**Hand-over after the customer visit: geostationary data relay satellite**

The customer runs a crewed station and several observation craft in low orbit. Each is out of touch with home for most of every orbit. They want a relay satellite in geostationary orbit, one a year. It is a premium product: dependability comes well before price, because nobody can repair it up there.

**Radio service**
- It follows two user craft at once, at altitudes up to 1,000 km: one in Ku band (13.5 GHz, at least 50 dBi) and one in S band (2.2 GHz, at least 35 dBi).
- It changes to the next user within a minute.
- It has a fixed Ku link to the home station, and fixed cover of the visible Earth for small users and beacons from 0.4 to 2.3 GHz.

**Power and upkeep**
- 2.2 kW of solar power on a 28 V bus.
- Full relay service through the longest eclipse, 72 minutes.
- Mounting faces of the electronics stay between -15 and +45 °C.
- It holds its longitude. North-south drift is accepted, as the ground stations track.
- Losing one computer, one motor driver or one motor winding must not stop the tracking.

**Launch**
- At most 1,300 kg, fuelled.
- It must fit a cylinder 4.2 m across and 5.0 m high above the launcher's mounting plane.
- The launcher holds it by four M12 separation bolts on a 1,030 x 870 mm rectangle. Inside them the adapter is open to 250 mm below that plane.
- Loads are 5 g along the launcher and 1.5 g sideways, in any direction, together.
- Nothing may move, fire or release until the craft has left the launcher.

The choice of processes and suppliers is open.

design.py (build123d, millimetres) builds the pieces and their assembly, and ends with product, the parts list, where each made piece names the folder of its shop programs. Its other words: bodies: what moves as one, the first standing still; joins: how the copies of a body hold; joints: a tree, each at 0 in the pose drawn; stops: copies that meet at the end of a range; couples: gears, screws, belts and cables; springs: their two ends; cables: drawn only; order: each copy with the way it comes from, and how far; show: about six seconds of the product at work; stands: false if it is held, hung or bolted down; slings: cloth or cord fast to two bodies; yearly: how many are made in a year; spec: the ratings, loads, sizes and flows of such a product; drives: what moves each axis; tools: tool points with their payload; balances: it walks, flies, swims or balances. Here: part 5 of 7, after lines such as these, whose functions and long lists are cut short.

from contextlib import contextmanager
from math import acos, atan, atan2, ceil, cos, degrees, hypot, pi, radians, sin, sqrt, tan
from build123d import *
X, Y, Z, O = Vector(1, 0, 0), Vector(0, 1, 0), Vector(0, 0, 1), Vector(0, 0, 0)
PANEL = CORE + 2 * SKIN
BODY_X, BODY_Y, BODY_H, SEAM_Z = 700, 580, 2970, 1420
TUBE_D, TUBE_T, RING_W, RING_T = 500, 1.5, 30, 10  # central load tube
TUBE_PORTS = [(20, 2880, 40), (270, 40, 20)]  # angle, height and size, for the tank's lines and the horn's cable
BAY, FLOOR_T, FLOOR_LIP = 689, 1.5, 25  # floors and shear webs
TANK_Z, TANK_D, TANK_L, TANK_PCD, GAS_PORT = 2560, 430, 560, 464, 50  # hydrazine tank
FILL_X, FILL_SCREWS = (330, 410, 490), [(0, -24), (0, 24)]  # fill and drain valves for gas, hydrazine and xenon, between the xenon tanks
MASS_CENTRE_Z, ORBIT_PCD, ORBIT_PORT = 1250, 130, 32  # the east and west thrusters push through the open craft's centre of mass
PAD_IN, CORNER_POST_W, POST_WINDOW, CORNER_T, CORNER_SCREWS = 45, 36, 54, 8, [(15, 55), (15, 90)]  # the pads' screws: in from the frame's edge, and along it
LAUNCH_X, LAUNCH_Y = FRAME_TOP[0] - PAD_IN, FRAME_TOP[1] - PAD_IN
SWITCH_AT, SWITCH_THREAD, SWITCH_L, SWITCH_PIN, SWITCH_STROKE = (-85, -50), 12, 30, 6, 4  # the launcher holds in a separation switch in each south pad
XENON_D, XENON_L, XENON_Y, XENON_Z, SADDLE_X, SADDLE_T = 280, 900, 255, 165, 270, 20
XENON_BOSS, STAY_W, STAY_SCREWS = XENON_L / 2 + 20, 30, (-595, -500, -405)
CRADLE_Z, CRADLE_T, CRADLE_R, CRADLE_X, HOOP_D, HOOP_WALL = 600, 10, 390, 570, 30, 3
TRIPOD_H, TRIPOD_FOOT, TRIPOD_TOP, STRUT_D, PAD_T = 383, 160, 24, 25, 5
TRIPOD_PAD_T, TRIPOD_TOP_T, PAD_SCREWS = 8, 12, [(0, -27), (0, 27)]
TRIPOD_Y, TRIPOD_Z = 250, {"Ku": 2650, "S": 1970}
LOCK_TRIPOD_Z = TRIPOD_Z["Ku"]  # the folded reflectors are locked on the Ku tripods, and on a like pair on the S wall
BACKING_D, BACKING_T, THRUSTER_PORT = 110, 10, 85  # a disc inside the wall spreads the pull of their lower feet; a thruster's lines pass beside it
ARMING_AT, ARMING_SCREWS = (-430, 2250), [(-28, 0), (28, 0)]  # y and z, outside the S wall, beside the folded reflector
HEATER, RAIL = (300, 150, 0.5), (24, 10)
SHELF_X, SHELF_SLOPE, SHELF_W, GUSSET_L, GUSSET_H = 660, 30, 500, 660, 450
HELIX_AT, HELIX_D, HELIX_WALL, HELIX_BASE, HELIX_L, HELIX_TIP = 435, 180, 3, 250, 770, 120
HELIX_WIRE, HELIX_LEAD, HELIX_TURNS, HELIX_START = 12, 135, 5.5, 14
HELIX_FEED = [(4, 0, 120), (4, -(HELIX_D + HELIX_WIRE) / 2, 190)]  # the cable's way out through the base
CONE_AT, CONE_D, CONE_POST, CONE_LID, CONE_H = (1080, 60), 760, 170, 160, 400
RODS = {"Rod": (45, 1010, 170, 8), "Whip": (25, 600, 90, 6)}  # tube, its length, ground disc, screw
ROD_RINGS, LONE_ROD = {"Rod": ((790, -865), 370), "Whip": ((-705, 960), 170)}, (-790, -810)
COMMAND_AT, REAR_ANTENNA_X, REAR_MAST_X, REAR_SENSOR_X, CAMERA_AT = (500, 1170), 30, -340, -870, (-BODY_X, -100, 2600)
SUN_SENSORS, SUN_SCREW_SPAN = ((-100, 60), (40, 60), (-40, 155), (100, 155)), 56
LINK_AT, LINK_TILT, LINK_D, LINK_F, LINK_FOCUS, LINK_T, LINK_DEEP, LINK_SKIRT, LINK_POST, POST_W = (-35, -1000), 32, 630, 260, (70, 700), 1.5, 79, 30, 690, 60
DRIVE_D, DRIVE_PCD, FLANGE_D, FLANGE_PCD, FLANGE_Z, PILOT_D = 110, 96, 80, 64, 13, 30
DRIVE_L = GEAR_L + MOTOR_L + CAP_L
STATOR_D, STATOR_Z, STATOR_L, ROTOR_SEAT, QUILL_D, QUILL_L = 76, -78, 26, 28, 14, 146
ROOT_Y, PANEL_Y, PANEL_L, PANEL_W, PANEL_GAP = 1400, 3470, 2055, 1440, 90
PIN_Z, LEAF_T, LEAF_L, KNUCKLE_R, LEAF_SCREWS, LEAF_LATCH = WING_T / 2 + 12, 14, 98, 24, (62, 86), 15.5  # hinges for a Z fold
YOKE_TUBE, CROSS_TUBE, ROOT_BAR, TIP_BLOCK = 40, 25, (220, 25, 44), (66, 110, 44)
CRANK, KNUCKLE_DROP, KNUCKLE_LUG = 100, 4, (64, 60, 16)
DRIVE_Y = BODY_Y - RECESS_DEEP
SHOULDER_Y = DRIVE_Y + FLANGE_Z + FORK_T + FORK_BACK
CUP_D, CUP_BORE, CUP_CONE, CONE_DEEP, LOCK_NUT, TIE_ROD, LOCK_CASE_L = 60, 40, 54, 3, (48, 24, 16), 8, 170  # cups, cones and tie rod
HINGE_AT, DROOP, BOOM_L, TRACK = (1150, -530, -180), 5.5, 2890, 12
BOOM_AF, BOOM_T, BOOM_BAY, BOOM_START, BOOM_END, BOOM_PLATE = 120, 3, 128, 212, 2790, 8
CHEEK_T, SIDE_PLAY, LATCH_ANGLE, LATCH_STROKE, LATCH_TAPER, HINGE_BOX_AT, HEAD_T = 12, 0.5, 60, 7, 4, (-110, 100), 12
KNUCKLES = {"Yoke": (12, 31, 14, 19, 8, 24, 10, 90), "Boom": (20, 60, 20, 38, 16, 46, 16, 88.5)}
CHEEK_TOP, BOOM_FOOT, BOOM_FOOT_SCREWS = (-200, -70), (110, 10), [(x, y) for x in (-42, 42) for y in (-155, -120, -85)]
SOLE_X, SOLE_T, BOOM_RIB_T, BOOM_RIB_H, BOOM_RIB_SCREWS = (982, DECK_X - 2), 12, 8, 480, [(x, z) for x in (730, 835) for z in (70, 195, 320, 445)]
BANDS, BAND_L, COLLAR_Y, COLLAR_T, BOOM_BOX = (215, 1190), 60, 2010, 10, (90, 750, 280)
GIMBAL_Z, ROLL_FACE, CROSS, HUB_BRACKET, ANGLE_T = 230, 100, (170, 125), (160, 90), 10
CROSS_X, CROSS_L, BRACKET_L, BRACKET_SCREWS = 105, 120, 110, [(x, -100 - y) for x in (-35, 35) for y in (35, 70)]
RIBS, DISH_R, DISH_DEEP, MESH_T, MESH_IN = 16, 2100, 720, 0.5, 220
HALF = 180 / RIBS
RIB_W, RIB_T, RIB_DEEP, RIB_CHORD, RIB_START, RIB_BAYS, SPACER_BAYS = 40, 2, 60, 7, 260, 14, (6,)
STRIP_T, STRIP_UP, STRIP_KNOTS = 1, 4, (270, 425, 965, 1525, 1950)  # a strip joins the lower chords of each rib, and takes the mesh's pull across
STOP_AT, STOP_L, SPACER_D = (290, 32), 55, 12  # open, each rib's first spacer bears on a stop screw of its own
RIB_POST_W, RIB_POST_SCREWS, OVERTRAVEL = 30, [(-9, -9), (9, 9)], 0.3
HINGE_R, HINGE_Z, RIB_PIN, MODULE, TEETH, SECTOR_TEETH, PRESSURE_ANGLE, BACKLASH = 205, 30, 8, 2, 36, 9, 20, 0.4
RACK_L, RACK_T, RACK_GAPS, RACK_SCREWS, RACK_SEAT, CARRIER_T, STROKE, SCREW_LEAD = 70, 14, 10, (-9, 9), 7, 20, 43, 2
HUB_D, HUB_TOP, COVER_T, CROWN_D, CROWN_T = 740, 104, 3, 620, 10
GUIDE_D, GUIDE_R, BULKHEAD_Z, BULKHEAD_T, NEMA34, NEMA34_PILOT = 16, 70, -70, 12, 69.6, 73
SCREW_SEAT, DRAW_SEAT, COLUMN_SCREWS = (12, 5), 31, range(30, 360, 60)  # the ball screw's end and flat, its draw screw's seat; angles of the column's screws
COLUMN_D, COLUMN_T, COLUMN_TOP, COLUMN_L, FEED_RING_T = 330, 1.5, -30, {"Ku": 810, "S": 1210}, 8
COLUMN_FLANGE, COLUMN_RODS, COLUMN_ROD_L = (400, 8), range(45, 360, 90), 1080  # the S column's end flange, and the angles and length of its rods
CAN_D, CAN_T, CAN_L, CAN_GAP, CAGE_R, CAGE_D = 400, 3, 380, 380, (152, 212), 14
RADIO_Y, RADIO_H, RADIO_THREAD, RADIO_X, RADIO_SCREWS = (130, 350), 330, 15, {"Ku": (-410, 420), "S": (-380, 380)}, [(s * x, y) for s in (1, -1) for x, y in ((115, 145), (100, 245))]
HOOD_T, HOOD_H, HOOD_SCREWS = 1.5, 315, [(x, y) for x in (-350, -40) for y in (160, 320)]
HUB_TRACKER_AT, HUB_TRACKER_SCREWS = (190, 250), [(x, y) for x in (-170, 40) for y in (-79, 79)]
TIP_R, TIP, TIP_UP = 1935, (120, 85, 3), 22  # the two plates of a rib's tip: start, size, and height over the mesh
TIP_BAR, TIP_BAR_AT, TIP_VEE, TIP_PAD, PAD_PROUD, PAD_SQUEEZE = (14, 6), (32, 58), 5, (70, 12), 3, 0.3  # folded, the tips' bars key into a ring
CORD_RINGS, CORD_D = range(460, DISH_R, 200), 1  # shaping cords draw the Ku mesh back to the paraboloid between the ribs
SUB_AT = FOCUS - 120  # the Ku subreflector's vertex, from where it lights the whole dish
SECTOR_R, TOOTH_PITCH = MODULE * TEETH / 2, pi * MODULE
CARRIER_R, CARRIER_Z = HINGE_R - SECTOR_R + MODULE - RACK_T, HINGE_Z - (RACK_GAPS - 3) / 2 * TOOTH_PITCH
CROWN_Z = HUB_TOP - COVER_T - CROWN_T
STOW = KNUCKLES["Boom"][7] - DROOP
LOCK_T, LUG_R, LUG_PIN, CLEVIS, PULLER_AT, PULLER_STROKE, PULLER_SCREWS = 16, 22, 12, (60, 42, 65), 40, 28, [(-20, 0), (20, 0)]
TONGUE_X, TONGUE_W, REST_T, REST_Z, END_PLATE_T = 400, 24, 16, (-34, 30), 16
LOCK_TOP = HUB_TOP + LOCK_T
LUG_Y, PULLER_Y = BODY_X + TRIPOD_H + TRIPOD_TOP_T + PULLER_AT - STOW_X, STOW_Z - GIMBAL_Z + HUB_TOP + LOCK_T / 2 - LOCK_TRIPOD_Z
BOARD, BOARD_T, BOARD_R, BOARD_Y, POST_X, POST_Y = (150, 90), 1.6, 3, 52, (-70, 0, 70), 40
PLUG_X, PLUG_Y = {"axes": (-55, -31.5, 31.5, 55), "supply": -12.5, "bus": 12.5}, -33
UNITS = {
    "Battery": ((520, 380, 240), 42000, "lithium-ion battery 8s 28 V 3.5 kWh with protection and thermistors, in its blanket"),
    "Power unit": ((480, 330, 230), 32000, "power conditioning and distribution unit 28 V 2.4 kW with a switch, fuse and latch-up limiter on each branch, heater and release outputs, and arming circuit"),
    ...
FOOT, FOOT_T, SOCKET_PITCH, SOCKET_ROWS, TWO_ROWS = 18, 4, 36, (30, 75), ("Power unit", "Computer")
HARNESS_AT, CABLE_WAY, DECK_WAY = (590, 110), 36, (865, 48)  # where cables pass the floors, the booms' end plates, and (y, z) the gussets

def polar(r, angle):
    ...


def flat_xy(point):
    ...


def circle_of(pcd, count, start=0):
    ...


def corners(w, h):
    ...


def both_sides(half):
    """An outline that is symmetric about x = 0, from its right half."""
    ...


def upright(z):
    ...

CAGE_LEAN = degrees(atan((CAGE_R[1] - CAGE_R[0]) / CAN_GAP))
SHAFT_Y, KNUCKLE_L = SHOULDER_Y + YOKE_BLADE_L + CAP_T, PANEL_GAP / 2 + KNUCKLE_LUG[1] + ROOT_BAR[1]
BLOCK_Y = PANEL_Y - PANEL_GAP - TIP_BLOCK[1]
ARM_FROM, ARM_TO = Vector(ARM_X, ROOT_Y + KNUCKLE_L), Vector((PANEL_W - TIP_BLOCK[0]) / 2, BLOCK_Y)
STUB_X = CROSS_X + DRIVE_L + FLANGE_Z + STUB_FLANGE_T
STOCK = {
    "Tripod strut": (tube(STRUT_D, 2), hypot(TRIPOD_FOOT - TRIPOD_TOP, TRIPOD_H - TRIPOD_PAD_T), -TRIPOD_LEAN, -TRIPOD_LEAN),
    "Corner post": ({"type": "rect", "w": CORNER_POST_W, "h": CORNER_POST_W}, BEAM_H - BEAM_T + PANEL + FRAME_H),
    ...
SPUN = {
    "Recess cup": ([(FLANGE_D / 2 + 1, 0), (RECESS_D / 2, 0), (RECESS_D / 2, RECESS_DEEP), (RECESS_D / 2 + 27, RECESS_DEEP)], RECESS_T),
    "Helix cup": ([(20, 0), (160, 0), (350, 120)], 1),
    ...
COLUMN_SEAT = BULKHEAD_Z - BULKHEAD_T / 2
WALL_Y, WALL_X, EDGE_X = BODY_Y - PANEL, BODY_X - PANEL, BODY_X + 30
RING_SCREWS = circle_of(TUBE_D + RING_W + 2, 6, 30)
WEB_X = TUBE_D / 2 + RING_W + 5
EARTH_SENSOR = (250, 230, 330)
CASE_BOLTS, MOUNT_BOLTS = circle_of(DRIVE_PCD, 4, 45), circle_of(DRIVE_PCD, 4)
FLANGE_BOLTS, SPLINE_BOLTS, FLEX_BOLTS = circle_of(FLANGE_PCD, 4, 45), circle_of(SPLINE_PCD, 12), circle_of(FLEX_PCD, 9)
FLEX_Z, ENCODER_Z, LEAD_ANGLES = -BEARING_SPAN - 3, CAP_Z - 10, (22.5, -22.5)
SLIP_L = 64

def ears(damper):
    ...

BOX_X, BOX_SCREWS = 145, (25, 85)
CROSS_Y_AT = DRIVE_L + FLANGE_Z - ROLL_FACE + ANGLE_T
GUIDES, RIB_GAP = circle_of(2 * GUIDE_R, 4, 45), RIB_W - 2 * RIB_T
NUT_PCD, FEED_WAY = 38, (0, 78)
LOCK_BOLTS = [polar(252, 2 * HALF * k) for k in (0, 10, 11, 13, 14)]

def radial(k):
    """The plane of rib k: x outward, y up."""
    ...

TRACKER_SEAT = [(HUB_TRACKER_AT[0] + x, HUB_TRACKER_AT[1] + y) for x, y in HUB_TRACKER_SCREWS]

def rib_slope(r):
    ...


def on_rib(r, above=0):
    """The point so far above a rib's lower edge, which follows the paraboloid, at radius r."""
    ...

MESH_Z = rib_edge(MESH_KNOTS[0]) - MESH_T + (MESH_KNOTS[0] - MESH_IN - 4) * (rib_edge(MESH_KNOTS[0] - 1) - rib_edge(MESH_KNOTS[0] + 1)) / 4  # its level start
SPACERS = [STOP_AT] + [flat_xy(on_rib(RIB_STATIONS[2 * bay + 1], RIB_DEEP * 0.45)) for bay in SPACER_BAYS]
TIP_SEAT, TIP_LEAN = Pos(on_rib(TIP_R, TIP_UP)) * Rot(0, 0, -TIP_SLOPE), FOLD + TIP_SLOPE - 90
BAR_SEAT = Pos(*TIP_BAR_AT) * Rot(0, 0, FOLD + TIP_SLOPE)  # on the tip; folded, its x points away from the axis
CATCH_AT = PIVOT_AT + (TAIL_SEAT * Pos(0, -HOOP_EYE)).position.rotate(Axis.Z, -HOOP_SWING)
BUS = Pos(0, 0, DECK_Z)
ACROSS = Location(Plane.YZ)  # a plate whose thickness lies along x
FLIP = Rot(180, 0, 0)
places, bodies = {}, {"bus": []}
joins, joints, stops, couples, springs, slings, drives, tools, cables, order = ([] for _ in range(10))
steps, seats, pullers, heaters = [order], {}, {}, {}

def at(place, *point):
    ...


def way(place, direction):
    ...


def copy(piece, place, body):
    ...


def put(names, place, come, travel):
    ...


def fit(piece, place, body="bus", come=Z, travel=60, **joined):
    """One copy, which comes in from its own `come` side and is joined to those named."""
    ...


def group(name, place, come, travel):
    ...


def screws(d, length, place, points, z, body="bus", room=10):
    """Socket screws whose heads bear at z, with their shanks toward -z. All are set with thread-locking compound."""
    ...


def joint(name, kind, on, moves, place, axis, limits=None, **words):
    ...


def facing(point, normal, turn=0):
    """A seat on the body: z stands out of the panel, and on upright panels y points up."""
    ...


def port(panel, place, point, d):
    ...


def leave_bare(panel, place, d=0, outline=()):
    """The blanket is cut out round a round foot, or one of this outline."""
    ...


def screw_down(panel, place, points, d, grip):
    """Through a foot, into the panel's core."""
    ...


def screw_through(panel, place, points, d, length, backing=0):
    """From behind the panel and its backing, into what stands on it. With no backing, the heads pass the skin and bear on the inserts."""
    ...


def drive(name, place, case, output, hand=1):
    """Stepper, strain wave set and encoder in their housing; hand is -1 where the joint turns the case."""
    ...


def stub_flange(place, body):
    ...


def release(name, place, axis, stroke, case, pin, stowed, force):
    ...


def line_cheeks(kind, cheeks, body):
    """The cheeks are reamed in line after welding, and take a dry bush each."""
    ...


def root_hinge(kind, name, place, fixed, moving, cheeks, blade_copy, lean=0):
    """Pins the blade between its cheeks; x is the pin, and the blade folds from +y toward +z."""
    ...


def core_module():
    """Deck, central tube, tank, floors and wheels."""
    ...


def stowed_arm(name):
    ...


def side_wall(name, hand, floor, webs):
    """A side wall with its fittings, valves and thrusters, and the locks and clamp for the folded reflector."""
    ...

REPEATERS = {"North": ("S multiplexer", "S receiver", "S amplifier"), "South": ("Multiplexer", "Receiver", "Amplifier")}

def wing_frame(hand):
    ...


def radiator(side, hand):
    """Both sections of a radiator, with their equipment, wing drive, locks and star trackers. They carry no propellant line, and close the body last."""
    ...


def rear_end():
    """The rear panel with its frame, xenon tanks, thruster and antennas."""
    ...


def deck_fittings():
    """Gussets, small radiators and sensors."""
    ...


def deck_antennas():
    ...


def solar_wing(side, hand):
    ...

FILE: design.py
def reflector(name, dish):
    """Hub, opening mechanism, ribs, mesh and feed."""
    hub, slide, spindle = name + " dish", name + " carrier", name + " screw"
    z = lambda v: dish * Pos(0, 0, v)
    fit("Hub crown", z(CROWN_Z), hub)
    rests = [copy(f"Bolt M8x{STOP_L}", dish * Pos(x, y, STOP_AT[1] + SPACER_D / 2 + 5.3) * FLIP, hub) for x, y in circle_of(2 * STOP_AT[0], RIBS)]
    for rest, (x, y) in zip(rests, circle_of(2 * STOP_AT[0], RIBS)):
        with group("rib stop", dish, -Z, 20):
            put([rest], dish, Z, 0)
            fit("Nut M8", dish * Pos(x, y, CROWN_Z) * FLIP, hub, -Z, 20)
    fit("Hub cover", z(HUB_TOP - COVER_T) * FLIP, hub, -Z, 100)
    fit(name + " radio", z(HUB_TOP), hub)
    screws(6, 25, dish * FLIP, [(x, -y) for x, y in RADIO_SCREWS], -CROWN_Z, hub)
    if name == "S":
        fit("Hub hood", z(HUB_TOP + RADIO_H), hub)
        screws(5, 8, z(HUB_TOP + RADIO_H), HOOD_SCREWS, HOOD_T, hub)
        fit("Hub tracker", dish * Pos(*HUB_TRACKER_AT, HUB_TOP + RADIO_H), hub)
        screws(5, 12, z(HUB_TOP + RADIO_H), TRACKER_SEAT, FOOT_T, hub)
    fit("Lock plate", z(HUB_TOP), hub)
    for x, y in GUIDES:
        fit("Guide rod", dish * Pos(x, y, BULKHEAD_Z), hub, -Z)
    screws(8, 40, dish, GUIDES, LOCK_TOP, hub)
    rods = [f"Guide rod-{len(places['Guide rod']) - k}" for k in (3, 1)]
    upper = [fit("Upper sleeve", dish * Pos(*p, CARRIER_Z + CARRIER_T / 2 + STROKE), hub, -Z, 300) for p in GUIDES[::2]]
    joins.extend([sleeve, rod, "glue"] for sleeve, rod in zip(upper, rods))
    seat = z(CARRIER_Z - CARRIER_T / 2)
    with group("carrier", dish, -Z, 300):
        carrier = fit("Carrier", seat, slide)
        for x, y in GUIDES[1::2]:
            fit(f"Bush {GUIDE_D}x{CARRIER_T}", seat * Pos(x, y, 0), slide, travel=30, press=carrier)
        lead, nut = copy("Ball screw", z(BULKHEAD_Z - BULKHEAD_T), spindle), copy("Ball nut", seat, slide)
        put([lead, nut], dish, -Z, 160)
        screws(5, 20, seat * FLIP, circle_of(NUT_PCD, 4), 10, slide)
        racks = []
        for side in (z(CARRIER_Z) * Rot(0, 0, 2 * HALF * k - 90) * Pos(0, CARRIER_R, 0) for k in range(RIBS)):
            racks.append(fit("Rib rack", side * Pos(0, RACK_T / 2, -RACK_L / 2), slide, Y, 20))
            screws(5, 16, side * Rot(-90, 0, 0), [(x, 0) for x in RACK_SCREWS], RACK_SEAT, slide)
    for p, rod in zip(GUIDES[::2], rods):
        fit("Lower sleeve", dish * Pos(*p, BULKHEAD_Z), hub, -Z, glue=rod)
    # Each stop is set to the measured surface and locked; its rack is then pushed home against the teeth and tightened, so the drive presses every rib on its stop
    webs = [rib(f"{name} rib {k + 1}", dish * Location(radial(k)), hub, racks[k]) for k in range(RIBS)]
    screws(8, 30, dish, LOCK_BOLTS, LOCK_TOP, hub)
    seat = z(BULKHEAD_Z - BULKHEAD_T)
    with group("hub motor", dish, -Z, 100):
        fit("Bulkhead", seat, hub)
        motor, shaft = copy("Hub motor", seat, hub), copy("Hub motor shaft", seat, spindle)
        put([motor, shaft], dish, -Z, 30)
        screws(6, 20, seat, corners(NEMA34, NEMA34), BULKHEAD_T, hub)
    screws(6, 25, seat * FLIP, [(0, 0)], DRAW_SEAT, spindle, room=100)  # carries the ball screw's pull; the flat carries its torque
    screws(8, 25, seat * FLIP, GUIDES, 0, hub)
    mesh, vertex = ("Mesh gore", dish) if name == "Ku" else ("Plain gore", z(MESH_Z))
    for k in range(RIBS):
        following = (k + 1) % RIBS
        gore = fit(mesh, vertex * Rot(0, 0, HALF * (2 * k + 1)), f"{name} rib {k + 1}", -Z, 400, glue=[webs[k][0], webs[following][1]])
        slings.append([gore, f"{name} rib {k + 1}", f"{name} rib {following + 1}"])
    feed(name, dish, hub)
    joint(name + " hub", "slide", hub, slide, z(CARRIER_Z), Z, (0, STROKE))
    joint(spindle, "hinge", hub, spindle, seat, Z)
    stops.extend({"joint": name + " hub", "at": end, "between": pair} for end, pair in ((0, [webs[0][2], rests[0]]), (STROKE, [carrier, upper[0]])))
    couples.append({"follows": spindle, "drive": name + " hub", "ratio": -360 / SCREW_LEAD, "between": [lead, nut], "unit": True})
    drives.append({"joint": name + " hub", "by": [motor, shaft], "rated": 4000, "peak": 6000, "speed": 0.5, "brake": True})  # the brake keeps the ribs on their stops


def rib(body, plane, hub, rack):
    """plane: x outward, y up, z along the pin. The rib is pinned to its post on the bench, and the post screwed under the crown."""
    across, tip = lambda p, v: plane * Pos(*p, v), plane * TIP_SEAT
    seat, (stock, length), pivot = across((HINGE_R, CROWN_Z), 0) * Rot(90, 0, 0), STOCK["Rib post"], across((HINGE_R, HINGE_Z), 0)
    with group("rib", plane, X, 300):
        first = fit("Rib web", across((0, 0), -RIB_W / 2), body)
        spacers = [fit("Rib spacer", across(p, -RIB_W / 2), body, travel=10, glue=first) for p in SPACERS]
        pin = fit("Rib pin", pivot * Pos(0, 0, -RIB_W / 2), body, travel=10, glue=first)
        with group("rib post", plane, Z, 50):
            post = fit("Rib post", seat, hub)
            for end in (pivot, pivot * FLIP):
                fit("Rib bush", end * Pos(0, 0, stock["h"] / 2), hub, travel=10, press=post)
        plates = [fit("Rib tip", tip * Pos(0, 0, -RIB_GAP / 2), body, travel=10, glue=first)]
        buffer = fit("Tip pad", tip * Pos(TIP_PAD[0] / 2, TIP[1] + PAD_PROUD, 0) * Rot(90, 0, 0), body, Y, 10, glue=plates)
        plates.append(fit("Rib tip", tip * Pos(0, 0, RIB_GAP / 2 - TIP[2]), body, travel=10, glue=buffer))
        strip = fit("Rib strip", across(flat_xy(on_rib(STRIP_KNOTS[0], STRIP_UP)), 0) * Rot(0, 0, -degrees(rib_slope(STRIP_KNOTS[0]))) * Rot(-90, 0, 0), body, -Y, 50, glue=first)
        second = fit("Rib web", across((0, 0), RIB_GAP / 2), body, travel=10, glue=[*spacers, pin, plates[1], strip])
        fit("Tip bar", tip * BAR_SEAT * Location(Plane(O, Z, Y)) * Pos(0, 0, -TIP_BAR[1] / 2), body, X, 100, glue=plates)
    steps[-1][-1] = {"put": steps[-1][-1]["put"], "path": [way(plane, X * 30), way(plane, Y * -300)]}
    screws(5, 80, seat, RIB_POST_SCREWS, length, hub)
    joint(body, "hinge", hub, body, pivot, -Z)
    couples.append({"follows": body, "drive": hub.replace("dish", "hub"), "ratio": degrees(1 / SECTOR_R), "between": [first, rack]})
    return first, second, spacers[0]


def feed(name, dish, hub):
    end = dish * Pos(0, 0, COLUMN_TOP - COLUMN_L[name])
    out = end * FLIP
    with group("column", dish, -Z, 350):
        column = fit(name + " column", end, hub)
        if name == "S":
            brim = fit("Column flange", end, hub, -Z, 20, weld=column)
            for angle in COLUMN_RODS:
                fit("Column rod", end * Rot(0, 0, angle + HALF) * Pos((COLUMN_D + CAGE_D) / 2, 0, COLUMN_FLANGE[1]), hub, X, 30, weld=[column, brim])
    for angle in COLUMN_SCREWS:
        screws(5, 12, dish * Rot(0, 0, angle) * Pos(0, 0, COLUMN_SEAT) * Rot(0, 90, 0), [(0, 0)], COLUMN_D / 2, hub)
    if name == "S":
        mouth = fit("Feed ring", end, hub, -Z, glue=column)
        shroud = fit("Feed shroud", out * Pos(0, 0, SPUN["Feed shroud"][1]), hub, glue=mouth)
        head = fit("S feed", out * Pos(0, 0, SPUN["Feed shroud"][1]), hub, travel=400, glue=shroud)
    else:
        with group("cage", out, Z, 60):
            mouth = fit("Feed ring", end, hub, glue=column)
            struts = [fit("Cage strut", out * Rot(0, 0, a) * Pos(CAGE_R[0], 0, 0) * Rot(0, CAGE_LEAN, 0) * Rot(0, 0, 180), hub, weld=mouth) for a in (45, 135, 225, 315)]
            collar = fit("Can ring", out * Pos(0, 0, CAN_GAP), hub, weld=struts)
        apex = out * Pos(0, 0, SPUN["Feed cone"][0][-1][1])
        cone = fit("Feed cone", apex * FLIP, hub, -Z, 400, glue=mouth)
        head = fit("Ku feed", apex * Pos(0, 0, 1), hub, travel=300, glue=cone)
        can = fit("Feed can", out * Pos(0, 0, CAN_GAP), hub, glue=collar)
        fit("Subreflector", dish * FLIP * Pos(0, 0, SUB_AT), hub, travel=420, glue=can)
    tools.append({"on": head, "at": at(out, 0, 0, 100), "payload_kg": 0})  # the beam is its only load


def arm_frames(hand):
    """The boom's root, level and drooped (y outward, x along the pin), the gimbal's centre, and the reflector's vertex."""
    level = BUS * Rot(0, 0, 90 - 90 * hand) * Pos(HINGE_AT) * Rot(0, 0, -90)
    boom = level * Rot(-DROOP, 0, 0)
    gimbal = boom * Pos(HINGE_AT[1], BOOM_L, 0)
    return level, boom, gimbal, gimbal * Pos(0, 0, -GIMBAL_Z)


def antenna_arm(name, hand):
    level, boom, gimbal, dish = arm_frames(hand)
    link, cross, hub = name + " boom", name + " cross", name + " dish"
    t, outward = KNUCKLES["Boom"][0], Rot(-90, 0, 0) * Rot(0, 0, 180)
    side, sole = t / 2 + SIDE_PLAY + CHEEK_T, level * Pos(0, 0, -HINGE_AT[2]) * Rot(0, 180, 0)
    flank_seat, panel = BUS * Rot(0, 0, 90 - 90 * hand), ("North lower", "South lower")[hand > 0]
    with group("boom rib", flank_seat, X, 450):
        backing = fit("Boom sole", level * Pos(0, 0, PANEL - HINGE_AT[2]))
        fit("Boom rib", flank_seat * Location(upright(BOOM_RIB_T - WALL_Y)), come=Y, weld=backing)
    screw_down(panel, facing((0, -hand * WALL_Y, 0), Y * hand), [(-x, z) for x, z in BOOM_RIB_SCREWS], 6, BOOM_RIB_T)
    with group("boom fork", sole, Z, 60):
        foot = fit("Boom foot", sole)
        cheeks = [fit(f"Boom {kind} cheek", level * Pos(x, 0, 0) * ACROSS, come=-Y, weld=foot) for kind, x in (("spring", -side), ("latch", side - CHEEK_T))]
        line_cheeks("Boom", cheeks, "bus")
    screw_through("Deck", sole * Pos(0, 0, -PANEL) * Rot(0, 180, 0), BOOM_FOOT_SCREWS, 6, 35, BOOM_FOOT[1])
    leave_bare("Deck", sole, outline=both_sides([(BOOM_FOOT[0] / 2 + 3, CHEEK_TOP[0] - 3), (BOOM_FOOT[0] / 2 + 3, 0)]))
    along = lambda y: boom * Pos(0, y, 0) * outward
    collar = lambda y: boom * Pos(0, y + COLLAR_T, 0) * Rot(90, 0, 0)
    with group("boom", boom, Y, 200):
        halves = [fit("Boom half", boom * Rot(0, 180 * k, 0) * Pos(-BOOM_AF / 2, BOOM_START, 0) * ACROSS, link, -Z) for k in (0, 1)]
        joins.append([*halves, "weld"])
        for y in BANDS[::-1]:
            fit("Boom band", along(y), link, -Z, y, weld=halves)
        for y in (COLLAR_Y, COLLAR_Y + COLLAR_T + BOOM_BOX[1]):
            fit("Boom collar", collar(y), link, -Z, BOOM_END - y + 10, weld=halves)
        root, tip = fit("Boom plate", along(BOOM_START - BOOM_PLATE), link, -Z, weld=halves), fit("Boom end plate", along(BOOM_END), link, weld=halves)
        fit("Hub rest", gimbal * Pos(TONGUE_X - REST_T, 0, 0) * ACROSS, link, -X, weld=tip)
        blade_copy = fit("Boom blade", boom * Pos(-t / 2, 0, 0) * ACROSS, link, -X, weld=root)
        head = fit("Boom head", boom * Pos(-HEAD_T / 2, BOOM_L, 0) * ACROSS, link, X, weld=tip)
        stem = fit("Gimbal stub", gimbal * Pos(STUB_X, 0, 0) * ACROSS, link, -Z, weld=head)
        fit("Boom box", boom * Pos(BOX_X, COLLAR_Y + COLLAR_T, 0), link, X, 120)
        screws(6, 20, collar(COLLAR_Y), [(BOX_X, v) for v in BOX_SCREWS], COLLAR_T, link)
        screws(6, 20, collar(COLLAR_Y + COLLAR_T + BOOM_BOX[1]) * FLIP, [(BOX_X, -v) for v in BOX_SCREWS], 0, link)
    root_hinge("Boom", name + " root", boom, "bus", link, cheeks, blade_copy, DROOP)
    seat = level * Pos(side, 0, 0) * ACROSS
    fit("Hinge box", seat * Pos(*HINGE_BOX_AT, 0), travel=20)
    screws(5, 12, seat * Pos(*HINGE_BOX_AT, 0), ears("Damper"), FOOT_T, room=170)
    pitch, roll = gimbal * Pos(CROSS_X + DRIVE_L, 0, 0) * ACROSS, gimbal * Pos(0, FLANGE_Z - ROLL_FACE, 0) * Rot(90, 0, 0)
    with group("antenna", gimbal, -X, 40):
        reflector(name, dish)
        with group("gimbal", dish, Z, 400):
            fit("Gimbal cross", gimbal * Pos(CROSS_X, CROSS_Y_AT, -CROSS_L / 2) * Rot(0, 0, 180), cross)
            for axis, place, output, sense in (("pitch", pitch, link, -1), ("roll", roll, hub, 1)):
                with group("gimbal drive", place, Z, 30):
                    drive(f"{name} {axis}", place, cross, output, sense)
                screws(5, 20, place * FLIP, MOUNT_BOLTS, DRIVE_L + ANGLE_T, cross)
            joins.append([stub_flange(pitch, link), stem, "glue"])
            fit("Hub bracket", dish * Location(Plane((-BRACKET_L / 2, -ROLL_FACE, LOCK_TOP), Z, X)), hub, Y)
            screws(6, 20, roll, FLANGE_BOLTS, FLANGE_Z + ANGLE_T, hub)
        screws(6, 40, dish, BRACKET_SCREWS, LOCK_TOP + ANGLE_T, hub)
    # Earth lies at a pitch of DROOP. Open, the reflector tracks TRACK each way from there; the rest of the range stows it, folded
    # Stowed so, with the hoops shut, the craft is 3.8 m across the hubs' boxes
    joint(name + " pitch", "hinge", link, cross, gimbal, X, (-STOW, 18), after={name + " hub": STROKE})
    joint(name + " roll", "hinge", cross, hub, gimbal, -Y, (-TRACK, TRACK))
    for lock in (name + " lock 1", name + " lock 2"):
        release(lock, seats[pullers[lock][1]], -Z, PULLER_STROKE, *pullers[lock], stowed_arm(name), 1000)


def lay_out():
    floor, webs = core_module()
    for (name, hand), pair in zip((("Ku", 1), ("S", -1)), webs):
        side_wall(name, hand, floor, pair)
    rear_end()  # the propellant lines are welded and leak-tested now, through the two open sides
    for side, hand in (("North", 1), ("South", -1)):
        radiator(side, hand)
    deck_fittings()
    deck_antennas()
    for name, hand in (("Ku", 1), ("S", -1)):
        antenna_arm(name, hand)
    for side, hand in (("North", 1), ("South", -1)):
        solar_wing(side, hand)


lay_out()

# Harness and propellant lines
# Array rail: 32 V, 35 A a wing; cell strings, jumpers across the hinges, yoke cable, slip ring, power unit.
# Battery rail: 24 to 33 V, 80 A, between the battery and the power unit. The arming plug, outside on the S wall, cuts the drives, thrusters and releases.
# Main rail: 28 V, 80 A in fused branches; the 8 mm cables carry it with the RS-485 bus from unit to unit, and to wheels, sensors, hinge boxes and valves.
# Drive rail: 28 V, 10 A to each driver board by a switched branch of its own (eight windings of 1 A, heaters, brake and logic), with a 5 A fuse for each axis; the board makes the encoders' 5 V, 0.4 A.
# Heaters: 28 V; 10 W on each drive, by its axis cable; 30 W on the tank, and a wire wound along each hydrazine line under its foil, from the valve set.
# Five of 120 W on the radiators stand in for units that are off, and two on the battery back each other up; each has a branch of the power unit.
# Release rail: 28 V, 3 A, armed separately, from the power unit to the four wing locks, the four pin pullers and the hoops' two catches.
# Two separation switches, each with its own 4 mm cable to the power unit's arming circuit, keep drives, thrusters and releases off until the launcher has gone.
# Board 1 drives the north wing and the Ku pitch, roll and hub; board 2 the south wing and the S pitch, roll and hub; computer 2 commands them over RS-485.
# Boards 3 and 4 are their cold spares, under computer 1, with cables of their own to the motors' second windings and the encoders' second heads.
# Each axis has a 6 mm cable from each of its boards: the windings at 1 A, the heater, and the encoder's supply and screened RS-422 pairs; a hub's also has its brake, 28 V 0.3 A.
# Radio: the south repeater is Ku band, for the Ku reflector, the link dish and the horn; the north one serves the S reflector, helices, cone, rods and whips.
# In each: antenna, multiplexer, receiver, an amplifier for each of its three channels, multiplexer; a cable at the intermediate frequency joins the two receivers.
S_MUX, KU_MUX, POWER = "S multiplexer-1", "Multiplexer-1", "Power unit-1"


def via(place, *points, body="bus"):
    return [(body, Vector(at(place, *p))) for p in points]


def cable(d, stations, finish="white plastic"):
    """Straight runs between the stations, with a bend of four diameters' radius at each."""
    ways = [(b[1] - a[1]) for a, b in zip(stations, stations[1:])]
    through = [(*stations[0], ways[0])]
    for (body, p), u, v in zip(stations[1:], ways, ways[1:]):
        back = min(4 * d * tan(radians(u.get_angle(v) / 2)) + 2, 0.48 * u.length, 0.48 * v.length)
        through += [(body, p - u.normalized() * back, u), (body, p + v.normalized() * back, v)]
    through.append((*stations[-1], ways[-1]))
    cables.append({"d": d, "finish": finish, "through": [[body, [round(c, 1) for c in p], [round(c, 3) for c in u.normalized()]] for body, p, u in through]})


def socket(unit_copy, k, out=60, size=None, row=0):
    """From a unit's socket, counted from the middle one."""
    d, z = (size or UNITS[unit_copy.rpartition("-")[0]][0])[1], SOCKET_ROWS[row]
    return via(seats[unit_copy], (k * SOCKET_PITCH, -d / 2 - 8, z), (k * SOCKET_PITCH, -d / 2 - 8 - out, z))


def chain(first, k, second, j, *between, d=8):
    cable(d, socket(first, k) + via(BUS, *between) + socket(second, j)[::-1])


def driver_socket(board, x, out):
    return via(seats[f"Driver board-{board}"], (x, PLUG_Y, BOARD_T), (x, PLUG_Y, out))


def drive_lead(place, body, spare):
    return via(place, *[(*polar(r, LEAD_ANGLES[spare]), 6 - DRIVE_L) for r in (DRIVE_D / 2 + 26, DRIVE_D / 2 - 18)], body=body)


def trunk(sx, sy, z0, z1, lane=(0, 0)):
    """Through the floors."""
    return [(sx * HARNESS_AT[0] + lane[0], sy * HARNESS_AT[1] + lane[1], z) for z in (z0, z1)]


def through_web(sx, lane):
    """From the north bay to the south one, through the lower hole of a shear web."""
    return [(sx * (WEB_X + WALL_X) / 2 + lane, y, PANEL + BAY / 4) for y in (300, -300)]


def valve(n, k):
    """From a port on the face of a valve set, toward the trunk; the lines nest."""
    h, sy = UNITS["Valve set"][0][2], 3 - 2 * n
    x, out = 24 * k + 12, h + 80 - 8 * k * sy
    return via(seats[f"Valve set-{n}"], (x, 0, h), (x, 0, out), (180 * sy, 0, out))

def propellant_lines():
    (angle, level, _), top = TUBE_PORTS[0], TANK_Z + TANK_L / 2 + 20
    way_out = lambda x, v: [(x, 0, top), (x, 0, PANEL + level + v), (*polar(200, angle), PANEL + level + v), (*polar(310, angle), PANEL + level + v)]
    fill = lambda k, drop=120: [(FILL_X[k], 0, BODY_H + PANEL), (FILL_X[k], 0, BODY_H - drop)]
    for x in FILL_X:
        port("Rear", BUS, (x, 0, BODY_H), 16)
    cable(6, via(BUS, *way_out(0, 7), *trunk(1, 1, 2700, 1000, (-12, 32))) + valve(1, -3)[::-1], "stainless steel")
    cable(6, via(BUS, *way_out(GAS_PORT, -7), *fill(0, 76)[::-1]), "stainless steel")
    cable(6, via(BUS, *fill(1), *trunk(1, 1, 2700, 1000, (12, 32))) + valve(1, -4)[::-1], "stainless steel")
    cable(6, via(BUS, *fill(2, 60), (FILL_X[2], -80, 2800), *trunk(1, -1, 2700, 1000, (12, -32))) + valve(2, 2)[::-1], "stainless steel")
    cable(4, via(BUS, (-GAS_PORT, 0, top - 26), (-GAS_PORT, 12, PANEL + level), (*polar(200, angle + 3), PANEL + level), (*polar(310, angle + 2), PANEL + level), *trunk(1, 1, 2700, 1000, (0, 36))) + valve(1, 4)[::-1])
    for hand in (1, -1):
        wall, y = ("S wall", "Ku wall")[hand > 0], hand * ORBIT_PORT
        port(wall, BUS, (hand * BODY_X, y, MASS_CENTRE_Z), 30)
        back = lambda v: [(hand * 480, y, MASS_CENTRE_Z + v), (hand * BODY_X, y, MASS_CENTRE_Z + v)]
        across = [(400, -300, 1040), (400, -120, 1225), (440, -60, 1225), (440, y, 1225)] if hand > 0 else [(300, -330, 1040), (-330, -330, 1040), (-420, y - 60, MASS_CENTRE_Z - 7)]
        cable(6, valve(2, 3 + (hand > 0))[:2] + via(BUS, *across, *back(-7)), "stainless steel")
        across = [(-330, -330, 1780), (330, -330, 1780)] * (hand > 0)
        cable(8, socket("Thruster supply-1", 2 + (hand > 0)) + via(BUS, *across, *trunk(hand, hand, 1760, 1330, (-32 * hand, -8 * hand)), (hand * 480, hand * 80, 1290), *back(7)))
    for k, y in enumerate((XENON_Y, -XENON_Y)):
        neck, z = XENON_BOSS, BODY_H + PANEL + XENON_Z
        port("Rear", BUS, (neck + 40, y, BODY_H), 16)
        cable(6, via(BUS, (neck, y, z), (neck + 40, y, z), (neck + 40, y, 2800), *trunk(1, -1, 2700, 1000, (28, 10 * k))) + valve(2, -k)[::-1], "stainless steel")
    cable(6, valve(2, 1) + via(BUS, *trunk(1, -1, 1000, 2700, (26, -12)), (620, 0, 2849), (BODY_X + 10, 0, 2849)), "stainless steel")


def body_harness():
    power, low, high = POWER, "Computer-1", "Computer-2"
    chain("Battery-1", 0, power, 3, (-330, 330, 2290), (-330, -330, 2290), d=12)
    chain(power, -6, high, 3)
    chain(power, -4, low, 3, (280, -529, 2250), (280, -529, 1767))
    chain(power, 4, "Thruster supply-1", -1, (-220, -480, 2200), (-220, -480, 1822))
    chain(high, -3, "Gyro-1", 1, (600, 0, 2400))
    chain("Gyro-1", -1, "Command radio-1", 1, (610, 529, 2300), (610, 529, 1797))
    chain("Command radio-1", -1, "Command radio-2", 1, (300, 400, 1797), (-300, 400, 1797))
    chain("Command radio-2", -1, "Gyro-2", -1, (-610, 529, 1797), (-610, 529, 2300))
    for board in (1, 2):
        cable(6, driver_socket(board, PLUG_X["supply"], 70) + via(BUS, (-290, -470, 2380 - 20 * board)) + socket(power, 4 + board)[::-1])
        cable(6, driver_socket(board, PLUG_X["bus"], 100) + via(BUS, (-330, -420, 2400 - 10 * board), (330, -420, 2400 - 10 * board)) + socket(high, board)[::-1])
        cable(6, driver_socket(board + 2, PLUG_X["supply"], 55 + 10 * board) + via(BUS, (400, -495 + 10 * board, 2370 - 15 * board)) + socket(power, board - 7, 60 + 10 * board, row=1)[::-1])
        cable(6, driver_socket(board + 2, PLUG_X["bus"], 100) + via(BUS, *[(240 + 12 * board, -450, z) for z in (2120, 1730 + 12 * board)]) + socket(low, board, 97 - 12 * board, row=1)[::-1])
    for sy, names, k in zip((1, -1), REPEATERS.values(), (-3, -2)):
        filters, receiver, (a, b, c) = names[0] + "-1", names[1] + "-1", [f"{names[2]}-{n}" for n in (1, 2, 3)]
        chain(power, k, c, sy, (330, -330, 2320 + 10 * sy), *trunk(1, sy, 2300, 1077, (-25, 0)))
        chain(c, -sy, b, sy)
        chain(b, -sy, a, sy)
        cable(8, socket(a, -sy) + via(BUS, (-610, 529 * sy, 1077), (-610, 529 * sy, 717)) + socket(receiver, -sy)[::-1])
        cable(8, socket(receiver, sy) + socket(f"Valve set-{(3 - sy) // 2}", -sy)[::-1])
        cable(6, socket(b, 0) + via(BUS, (0, 330 * sy, 1077), *trunk(1, sy, 900, 132, (0, 25 * sy))) + socket(filters, 0)[::-1], "copper")
        cable(6, socket(receiver, 0, 40) + via(BUS, (-480, 300 * sy, 760), *trunk(-1, sy, 790, 132)) + socket(filters, -6 * sy)[::-1], "copper")
        cable(6, socket(receiver, 3 * sy, 40) + via(BUS, (-92, 529 * sy, 737), (-92, 529 * sy, 1000)) + socket(b, -2 * sy, 90)[::-1], "copper")
        for sx, amplifier, inlet in ((-1, a, 3), (1, c, (3 + sy) // 2)):
            rise = [(-130 + 10 * sx, 505 * sy, z) for z in (747 + 10 * sx, 1100)]
            cable(6, socket(receiver, (3 + sx) * sy, 30 - 10 * sx) + via(BUS, *rise, (400 * sx - 72, 505 * sy, 1100)) + socket(amplifier, -2 * sy, 37)[::-1], "copper")
            across = [(x, (330 - 12 * sx) * sy, 1090) for x in ((-330, 300), (470,))[sx > 0]]
            cable(6, socket(amplifier, 2 * sy, 47) + via(BUS, *across, *trunk(1, sy, 920, 150 + 6 * sx, (9 * sx, 25 * sy))) + socket(filters, inlet, 42 - 6 * sx)[::-1], "copper")
        for sx in (1, -1):
            port("Deck", BUS, (sx * HELIX_AT, sy * HELIX_AT, 0), 24)
            cup = facing((sx * HELIX_AT, sy * HELIX_AT, -SPUN["Helix cup"][1]), -Z)
            winding = via(cup, (4, 0, -81), *HELIX_FEED, (*HELIX_FEED[1][:2], HELIX_BASE + HELIX_START - HELIX_WIRE / 2))
            cable(6, socket(S_MUX, sx * (3 - 2 * sy), 112) + via(BUS, *through_web(sx, 0) * (sy < 0)) + winding, "copper")
    cable(6, socket("S receiver-1", -2, 40) + via(BUS, (-452, 330, 750), (-480, 200, 880), (-480, -200, 880), (-452, -330, 750)) + socket("Receiver-1", 2, 40)[::-1], "copper")
    top = lambda n, y: via(seats[f"Reaction wheel-{n}"], (0, y, 100), (0, y, 190))
    cable(8, socket(low, 2) + top(2, 15)[::-1])
    for n in (2, 3, 4):
        cable(8, top(n, -15) + top(n % 4 + 1, 15)[::-1])
    port("Deck", BUS, (0, 340, 0), 24)
    cable(8, socket("Earth sensor-1", 1, size=EARTH_SENSOR) + socket("Earth sensor-2", -1, size=EARTH_SENSOR)[::-1])
    cable(8, socket("Earth sensor-2", 0, size=EARTH_SENSOR) + via(BUS, (0, 700, -30), (0, 340, -40), (0, 340, 100), (330, 330, 100), *trunk(1, 1, 100, 1720, (25, 0))) + socket(low, 1)[::-1])
    port("Ku wall", BUS, (BODY_X, 0, 2860), 36)
    cable(10, socket("Thruster supply-1", 1) + via(BUS, (-640, -450, 1822), (-640, -300, 2860), (450, -300, 2860), (560, 0, 2860), (BODY_X + 10, 0, 2860)))


def antenna_harness():
    """The fixed antennas: along the back of the deck, and down through it. The rods are grounded, and fed on their sides."""
    y, z = DECK_WAY

    def down(spot, end):
        port("Deck", BUS, (*spot, 0), 16)
        return via(BUS, (*spot, z), (*spot, end))

    def outward(sy, lane, reach=y):
        return via(BUS, (lane, sy * 520, z), (lane, sy * reach, z))

    def from_north(k, sx, lane):
        return socket(S_MUX, k, 45) + via(BUS, *through_web(sx, lane), (sx * 300, -480, z + 12))

    for sy, side, (name, (centre, pcd)) in zip((-1, 1), ("South", "North"), ROD_RINGS.items()):
        port(side + " lower", BUS, (0, sy * BODY_Y, z), 24)
        cable(6, (socket(S_MUX, -3, 30) if sy > 0 else from_north(6, 1, 16)) + outward(sy, -7 * sy) + via(BUS, (centre[0], sy * y, z)) * (centre[1] != sy * y) + down(centre, -21), "copper")
        taps = [(centre[0] + u, centre[1] + v, -24) for u, v in circle_of(pcd - RODS[name][0], 4)]
        for k in (0, 1):
            cable(6, via(BUS, *taps[k::2]), "copper")
    beside = (LONE_ROD[0], -y - 40)
    cable(6, from_north(-4, -1, -16) + outward(-1, -7) + via(BUS, (-SHELF_X - 50, -y, z)) + down(beside, -40) + via(BUS, (LONE_ROD[0], LONE_ROD[1] - RODS["Rod"][0] / 2, -40)), "copper")
    cable(6, socket(KU_MUX, 2, 30) + outward(-1, 0, 920) + down(LINK_AT, 30 - LINK_POST), "copper")
    level = PANEL + TUBE_PORTS[1][1]
    port("Deck", BUS, (0, 0, 0), 16)
    cable(6, socket(KU_MUX, -4, 30) + via(BUS, (0, -400, level), (0, 0, level), (0, 0, 0)), "copper")
    port("Ku wall", BUS, (BODY_X, CONE_AT[1], z), 16)
    cable(6, socket(S_MUX, 4, 30) + via(BUS, (330, 300, z), (560, CONE_AT[1], z)) + down(CONE_AT, 12 - CONE_POST - CONE_LID - CONE_H), "copper")
    cable(6, socket("Command radio-1", 2, 100) + via(BUS, *trunk(1, 1, 1700, 160, (-18, 22)), (7, 420, z), (7, COMMAND_AT[1], z)) + down(COMMAND_AT, 0), "copper")
    over = BODY_H + PANEL + 34
    port("Rear", BUS, (-368, 60, BODY_H), 16)
    cable(6, socket("Command radio-2", 2, 100) + via(BUS, (-368, 60, 1757), (-368, 60, over), (-200, 60, over), (-100, 0, over), (REAR_ANTENNA_X - 18, 0, over)), "copper")


def spiral_and_earths():
    """The cone's two arms wind up its inside from the feed point at its tip. Braids earth the metal that is only bonded."""
    tip, (_, (small, _), (large, height)) = seats["Cone-1"], SPUN["Cone"][0]
    for start in (0, 180):
        heights = [14 * (0.9 * CONE_H / 14) ** (k / 24) for k in range(25)]
        arm = [(*polar(small + (large - small) * z / height - 2, start + 30 * k), z) for k, z in enumerate(heights)]
        cable(2, via(tip, (0, 0, 14), *arm), "copper")
    hub = seats["Hub crown-1"] * Pos(0, 0, -CROWN_Z)
    cable(3, via(seats["Link dish-1"], (0, -150, -LINK_DEEP + 5), (0, -150, -LINK_DEEP - LINK_T)), "tin")
    cable(3, via(facing((0, 0, PANEL), Z), (*RING_SCREWS[0], RING_T + 6), (*RING_SCREWS[0], 50), (*polar(TUBE_D / 2, 30), 60)), "tin")
    can = COLUMN_TOP - COLUMN_L["Ku"] - CAN_GAP
    cable(3, via(hub, (*polar(CAN_D / 2 - 8, 45), -SUB_AT - 44), (*polar(CAN_D / 2 - 8, 45), can + 15), (*polar(CAGE_R[1] - 8, 45), can + 15), body="Ku dish"), "tin")
    cable(3, via(hub, (*polar(CAGE_R[0] - 12, 0), can + CAN_GAP + FEED_RING_T), (*polar(CAGE_R[0] - 12, 0), can + CAN_GAP + 40), (COLUMN_D / 2 - COLUMN_T, 0, can + CAN_GAP + 40), body="Ku dish"), "tin")


def release_harness():
    """One line runs on from lock to lock of the wings; each puller and catch has its own."""
    tail = lambda n, x: via(seats[f"Lock case-{n}"], (x, 0, LOCK_CASE_L), (x, 0, LOCK_CASE_L + 50))
    cable(6, socket(POWER, 1, 40) + via(BUS, (-36, -300, 2390), (-12, -300, 2800)) + tail(4, 12)[::-1])
    cable(6, tail(4, -12) + via(BUS, (-330, -300, 2880), (-330, 300, 2880)) + tail(2, 12)[::-1])
    cable(6, tail(2, -12) + via(BUS, (-330, 330, 2800), *trunk(-1, 1, 2700, 1000, (25, 15)), (-330, 300, 960)) + tail(1, 12)[::-1])
    cable(6, tail(1, -12) + via(BUS, (330, 300, 900), (480, 150, 900), (480, -150, 900), (330, -300, 900)) + tail(3, 12)[::-1])
    for n, (name, hand) in enumerate((("Ku", 1), ("S", -1))):
        for k, y in enumerate((TRIPOD_Y, -TRIPOD_Y)):
            seat = facing((hand * BODY_X, y, LOCK_TRIPOD_Z), X * hand)
            port(name + " wall", seat, (-50, -TRIPOD_FOOT - 50, 0), 16)
            down = PULLER_Y - CLEVIS[1] / 2 - 55
            run = via(seat, (0, down, TRIPOD_H + TRIPOD_TOP_T + PULLER_AT - 22), (0, down, TRIPOD_H - 60), (-50, -TRIPOD_FOOT - 50, 60), (-50, -TRIPOD_FOOT - 50, -160))
            cable(6, run + via(BUS, (hand * 400, -280, 2345 + 8 * k)) + socket(POWER, (-5, 2)[n], 80 + 8 * k)[::-1])
        seat, (x, y), top = BUS * Rot(0, 0, 90 - 90 * hand) * Pos(BODY_X, 0, CRADLE_Z), flat_xy(CATCH_AT), CRADLE_T + 4
        port(name + " wall", seat, (0, -450, 160), 16)
        run = via(seat, (x - 16, y, CRADLE_T + 45), (x - 70, y, CRADLE_T + 45), (x - 140, y, top), (430, -410, top), (50, -450, top), (50, -450, 160), (-70, -450, 160))
        cable(4, run + via(BUS, *trunk(hand, -hand, 780, 2290, (-16 * hand, 18 * hand)), (hand * 380, -330, 2300)) + socket(POWER, 2 - hand, 110, row=1)[::-1])
    port("S wall", BUS, (-BODY_X, *ARMING_AT), 24)
    cable(8, via(BUS, *[(x, *ARMING_AT) for x in (-BODY_X, -320)]) + socket(POWER, 6, 120, row=1)[::-1])
    y = -LAUNCH_Y - (CORNER_POST_W + POST_WINDOW) / 4  # down beside a post, through its window
    for n, sx in ((1, -1), (2, 1)):
        lead = via(seats[f"Separation switch-{n}"], (0, 0, SWITCH_L), (0, 0, SWITCH_L + 30))
        run = [(sx * (LAUNCH_X - 40), -LAUNCH_Y + 20, BODY_H + 90), (sx * (LAUNCH_X - 40), y, BODY_H + 60), (sx * LAUNCH_X, y, BODY_H + 60), (sx * LAUNCH_X, y, 2750), (sx * 285, y, 2750), (sx * 285, y, 2410)]
        cable(4, lead + via(BUS, *run) + socket(POWER, 2, 35 + 5 * sx, row=1)[::-1])


def heater_harness():
    lead = lambda name: via(seats[name], (0, -HEATER[1] / 2, 4), (0, -HEATER[1] / 2 - 20, 4), (0, -HEATER[1] / 2 - 45, 40))
    round_tube = lambda sx, lane, z: [(sx * lane, 350, z), (sx * lane, 350, 2260), (sx * lane, -350, 2260)]
    runs = [(heaters["South lower"][0], -4, trunk(1, -1, 480, 2280, (-24, -14))),
            (heaters["North lower"][0], -3, [*trunk(1, 1, 480, 2270, (-24, -14)), (400, -330, 2275)]),
            (heaters["South upper"][0], -2, [(225, -400, 1640), (225, -400, 2270)]),
            (heaters["North upper"][1], -1, round_tube(1, 350, 1700)),
            (heaters["North upper"][0], 5, round_tube(-1, 350, 1700)),
            (heaters["Battery"][0], 0, [(310, 200, 2480), (310, -280, 2370)]),
            (heaters["Battery"][1], 4, [(-310, 200, 2480), (-310, -280, 2370)])]
    for name, k, between in runs:
        cable(4, lead(name) + via(BUS, *between) + socket(POWER, k, 90, row=1)[::-1])


def shaping_cords():
    """Each cord runs round the Ku reflector, over the ribs' backs and down to a tie on every gore: a tie each 200 or less both ways, for 0.5 rms."""
    dish = arm_frames(1)[3]
    for r in CORD_RINGS:
        back, half = on_rib(r, RIB_DEEP + CORD_D / 2), RIB_W / 2 + CORD_D
        for part in (0.25, 0.5, 0.75) if r > DISH_R / 2 else (0.5,):
            foot = Vector(r, 0) * (1 - part) + Vector(polar(r, 2 * HALF)) * part
            tie = on_rib(foot.length, CORD_D / 2)
            bay = [(back.X, -half, back.Y), (back.X, half, back.Y), (*flat_xy(foot.normalized() * tie.X), tie.Y)]
            stations = [s for k in range(RIBS) for s in via(dish * Rot(0, 0, 2 * HALF * k), *bay, body=f"Ku rib {k + 1}")]
            cable(CORD_D, stations + stations[:1], "#463d31 fabric")


def sensor_harness():
    for k in range(len(SUN_SENSORS)):
        cable(4, socket("Earth sensor-2", 2, size=EARTH_SENSOR) + via(BUS, (-230, 882, -30)) + via(seats[f"Sun sensor-{k + 1}"], (0, 0, -100), (0, 0, 0)))
    _, y, z = CAMERA_AT
    port("S wall", BUS, CAMERA_AT, 16)
    cable(6, socket("Gyro-2", 0) + via(BUS, (-560, y, 2402), (-560, y, z), CAMERA_AT))
    port("Rear", BUS, (REAR_MAST_X, 0, BODY_H), 16)
    cable(6, socket("Gyro-2", 2, 90) + via(BUS, (-428, 200, 2400), (-380, 0, 2800), (REAR_MAST_X, 0, 2880), (REAR_MAST_X, 0, BODY_H + PANEL)))
    port("S wall", BUS, (-BODY_X, 0, 2900), 16)
    port("Rear", BUS, (REAR_SENSOR_X, 0, BODY_H), 16)
    cable(6, socket("Gyro-2", 1) + via(BUS, (-464, 300, 2402), (-560, 0, 2900), (REAR_SENSOR_X, 0, 2900), (REAR_SENSOR_X, 0, BODY_H + PANEL)))
    cable(4, via(seats["Hub tracker-1"], (140, -100, 0), (140, -100, 60), (10, -100, 60), (10, -70, 60), body="S dish"))


def side_harness(name, hand):
    """Star trackers and attitude thrusters."""
    side, wall, n = BUS * Rot(0, 0, 90 - 90 * hand), name + " wall", (3 - hand) // 2
    box, source = f"Tracker unit-{n}", ("Command radio-1", "Thruster supply-1")[n - 1]
    for k in (0, 1):
        cable(6, socket(box, k - 1, 110 + 20 * k) + via(seats[f"Star tracker-{2 * n + k - 1}"], (-90 * k, 115, 100), (0, 115, 100), (0, 70, 100))[1 - k :])
    port(wall, side, (BODY_X, 430, 1720), 24)
    cable(6, socket(box, 1, 80) + via(side, (935, 330, 1377), (780, 430, 1720), (600, 430, 1720)) + socket(source, 0)[::-1])
    for k, y in enumerate((TRIPOD_Y, -TRIPOD_Y)):
        seat = facing((hand * BODY_X, y, TRIPOD_Z[name]), X * hand)
        port(wall, seat, (THRUSTER_PORT, -TRIPOD_FOOT, 0), 24)
        run = lambda v: via(seat, (40, -24, TRIPOD_H + 50 + v), (80 + v, -24, TRIPOD_H + 50 + v), (50 + v, -TRIPOD_TOP - 30, TRIPOD_H - 60), (THRUSTER_PORT + v, -TRIPOD_FOOT, 40), (THRUSTER_PORT + v, -TRIPOD_FOOT, -80))
        across = via(BUS, *[(-330, -330, 1740 - 10 * k), (330, -330, 1740 - 10 * k)] * (hand < 0))
        cable(6, run(-4) + across + socket(f"Computer-{3 - n}", -k - 1, 90)[::-1])
        across = via(BUS, *[(-330, 330, 1730 - 10 * k), (330, 330, 1730 - 10 * k)] * (hand < 0), *trunk(1, 1, 1700, 1000, (10 * k - 5, -15 * n + 5)))
        cable(6, run(4) + across + valve(1, n + 2 * k - 2)[::-1], "stainless steel")


def wing_harness(side, hand):
    wing, shaft, yoke, n = wing_frame(hand), side + " wing", side + " yoke", (3 - hand) // 2
    place, rings = wing * Pos(0, DRIVE_Y, 0) * Rot(-90, 0, 0), DRIVE_Y - DRIVE_L - SLIP_L / 2
    round_tube = [(330, 330, 2200), (330, -330, 2200)] if hand > 0 else []
    cable(10, via(wing, (0, rings, 36), (0, rings, 270)) + via(BUS, *round_tube) + socket(POWER, n - 2, 120)[::-1])
    cable(6, driver_socket(n, PLUG_X["axes"][0], 130) + via(BUS, (-400, -300, 2250), *([(-330, 290, 2250), (150, 300, 2100)] if hand > 0 else [(-180, -300, 2100)])) + drive_lead(place, "bus", 0))
    across = [(375, -290, 2150), (375, 290, 2150), (190, 330, 2080)] if hand > 0 else [(300, -280, 2080), (-130, -280, 2080), (-130, -350, 2010)]
    cable(6, driver_socket(n + 2, PLUG_X["axes"][0], 130) + via(BUS, *across) + drive_lead(place, "bus", 1))
    over = YOKE_TUBE / 2 + 8
    beside, axis = ROOT_BAR[0] / 2 + 70, -PIN_Z - KNUCKLE_DROP
    cable(8, via(wing, (0, DRIVE_Y - QUILL_L + 2, 0), (0, SHOULDER_Y - 30, 0), (80, SHOULDER_Y - 30, 30), (80, SHOULDER_Y - 10, CRANK), body=shaft)
          + via(wing, (80, SHOULDER_Y + 50, CRANK - 20), (over, SHAFT_Y + 60, 0), (over, ROOT_Y - KNUCKLE_L - 90, 0), (beside, ROOT_Y - KNUCKLE_L, axis), (beside, ROOT_Y - 40, axis), body=side + " shaft")
          + via(wing, (beside, ROOT_Y + 40, axis), (beside, ARM_FROM.Y + 240, -over), (ARM_TO.X - 20, BLOCK_Y - 20, -over), (520, BLOCK_Y + 40, -over), (520, PANEL_Y - 60, 0), body=yoke)
          + via(wing, (450, PANEL_Y - 40, 0), (450, PANEL_Y, 0), body=side + " panel 1"))
    for k in (1, 2):
        y = PANEL_Y + k * (PANEL_L + PANEL_GAP)
        cable(6, via(wing, (450, y - PANEL_GAP, 0), (450, y - PANEL_GAP / 2, 0), body=f"{side} panel {k}") + via(wing, (600, y - PANEL_GAP / 2, 0), (600, y, 0), body=f"{side} panel {k + 1}"))
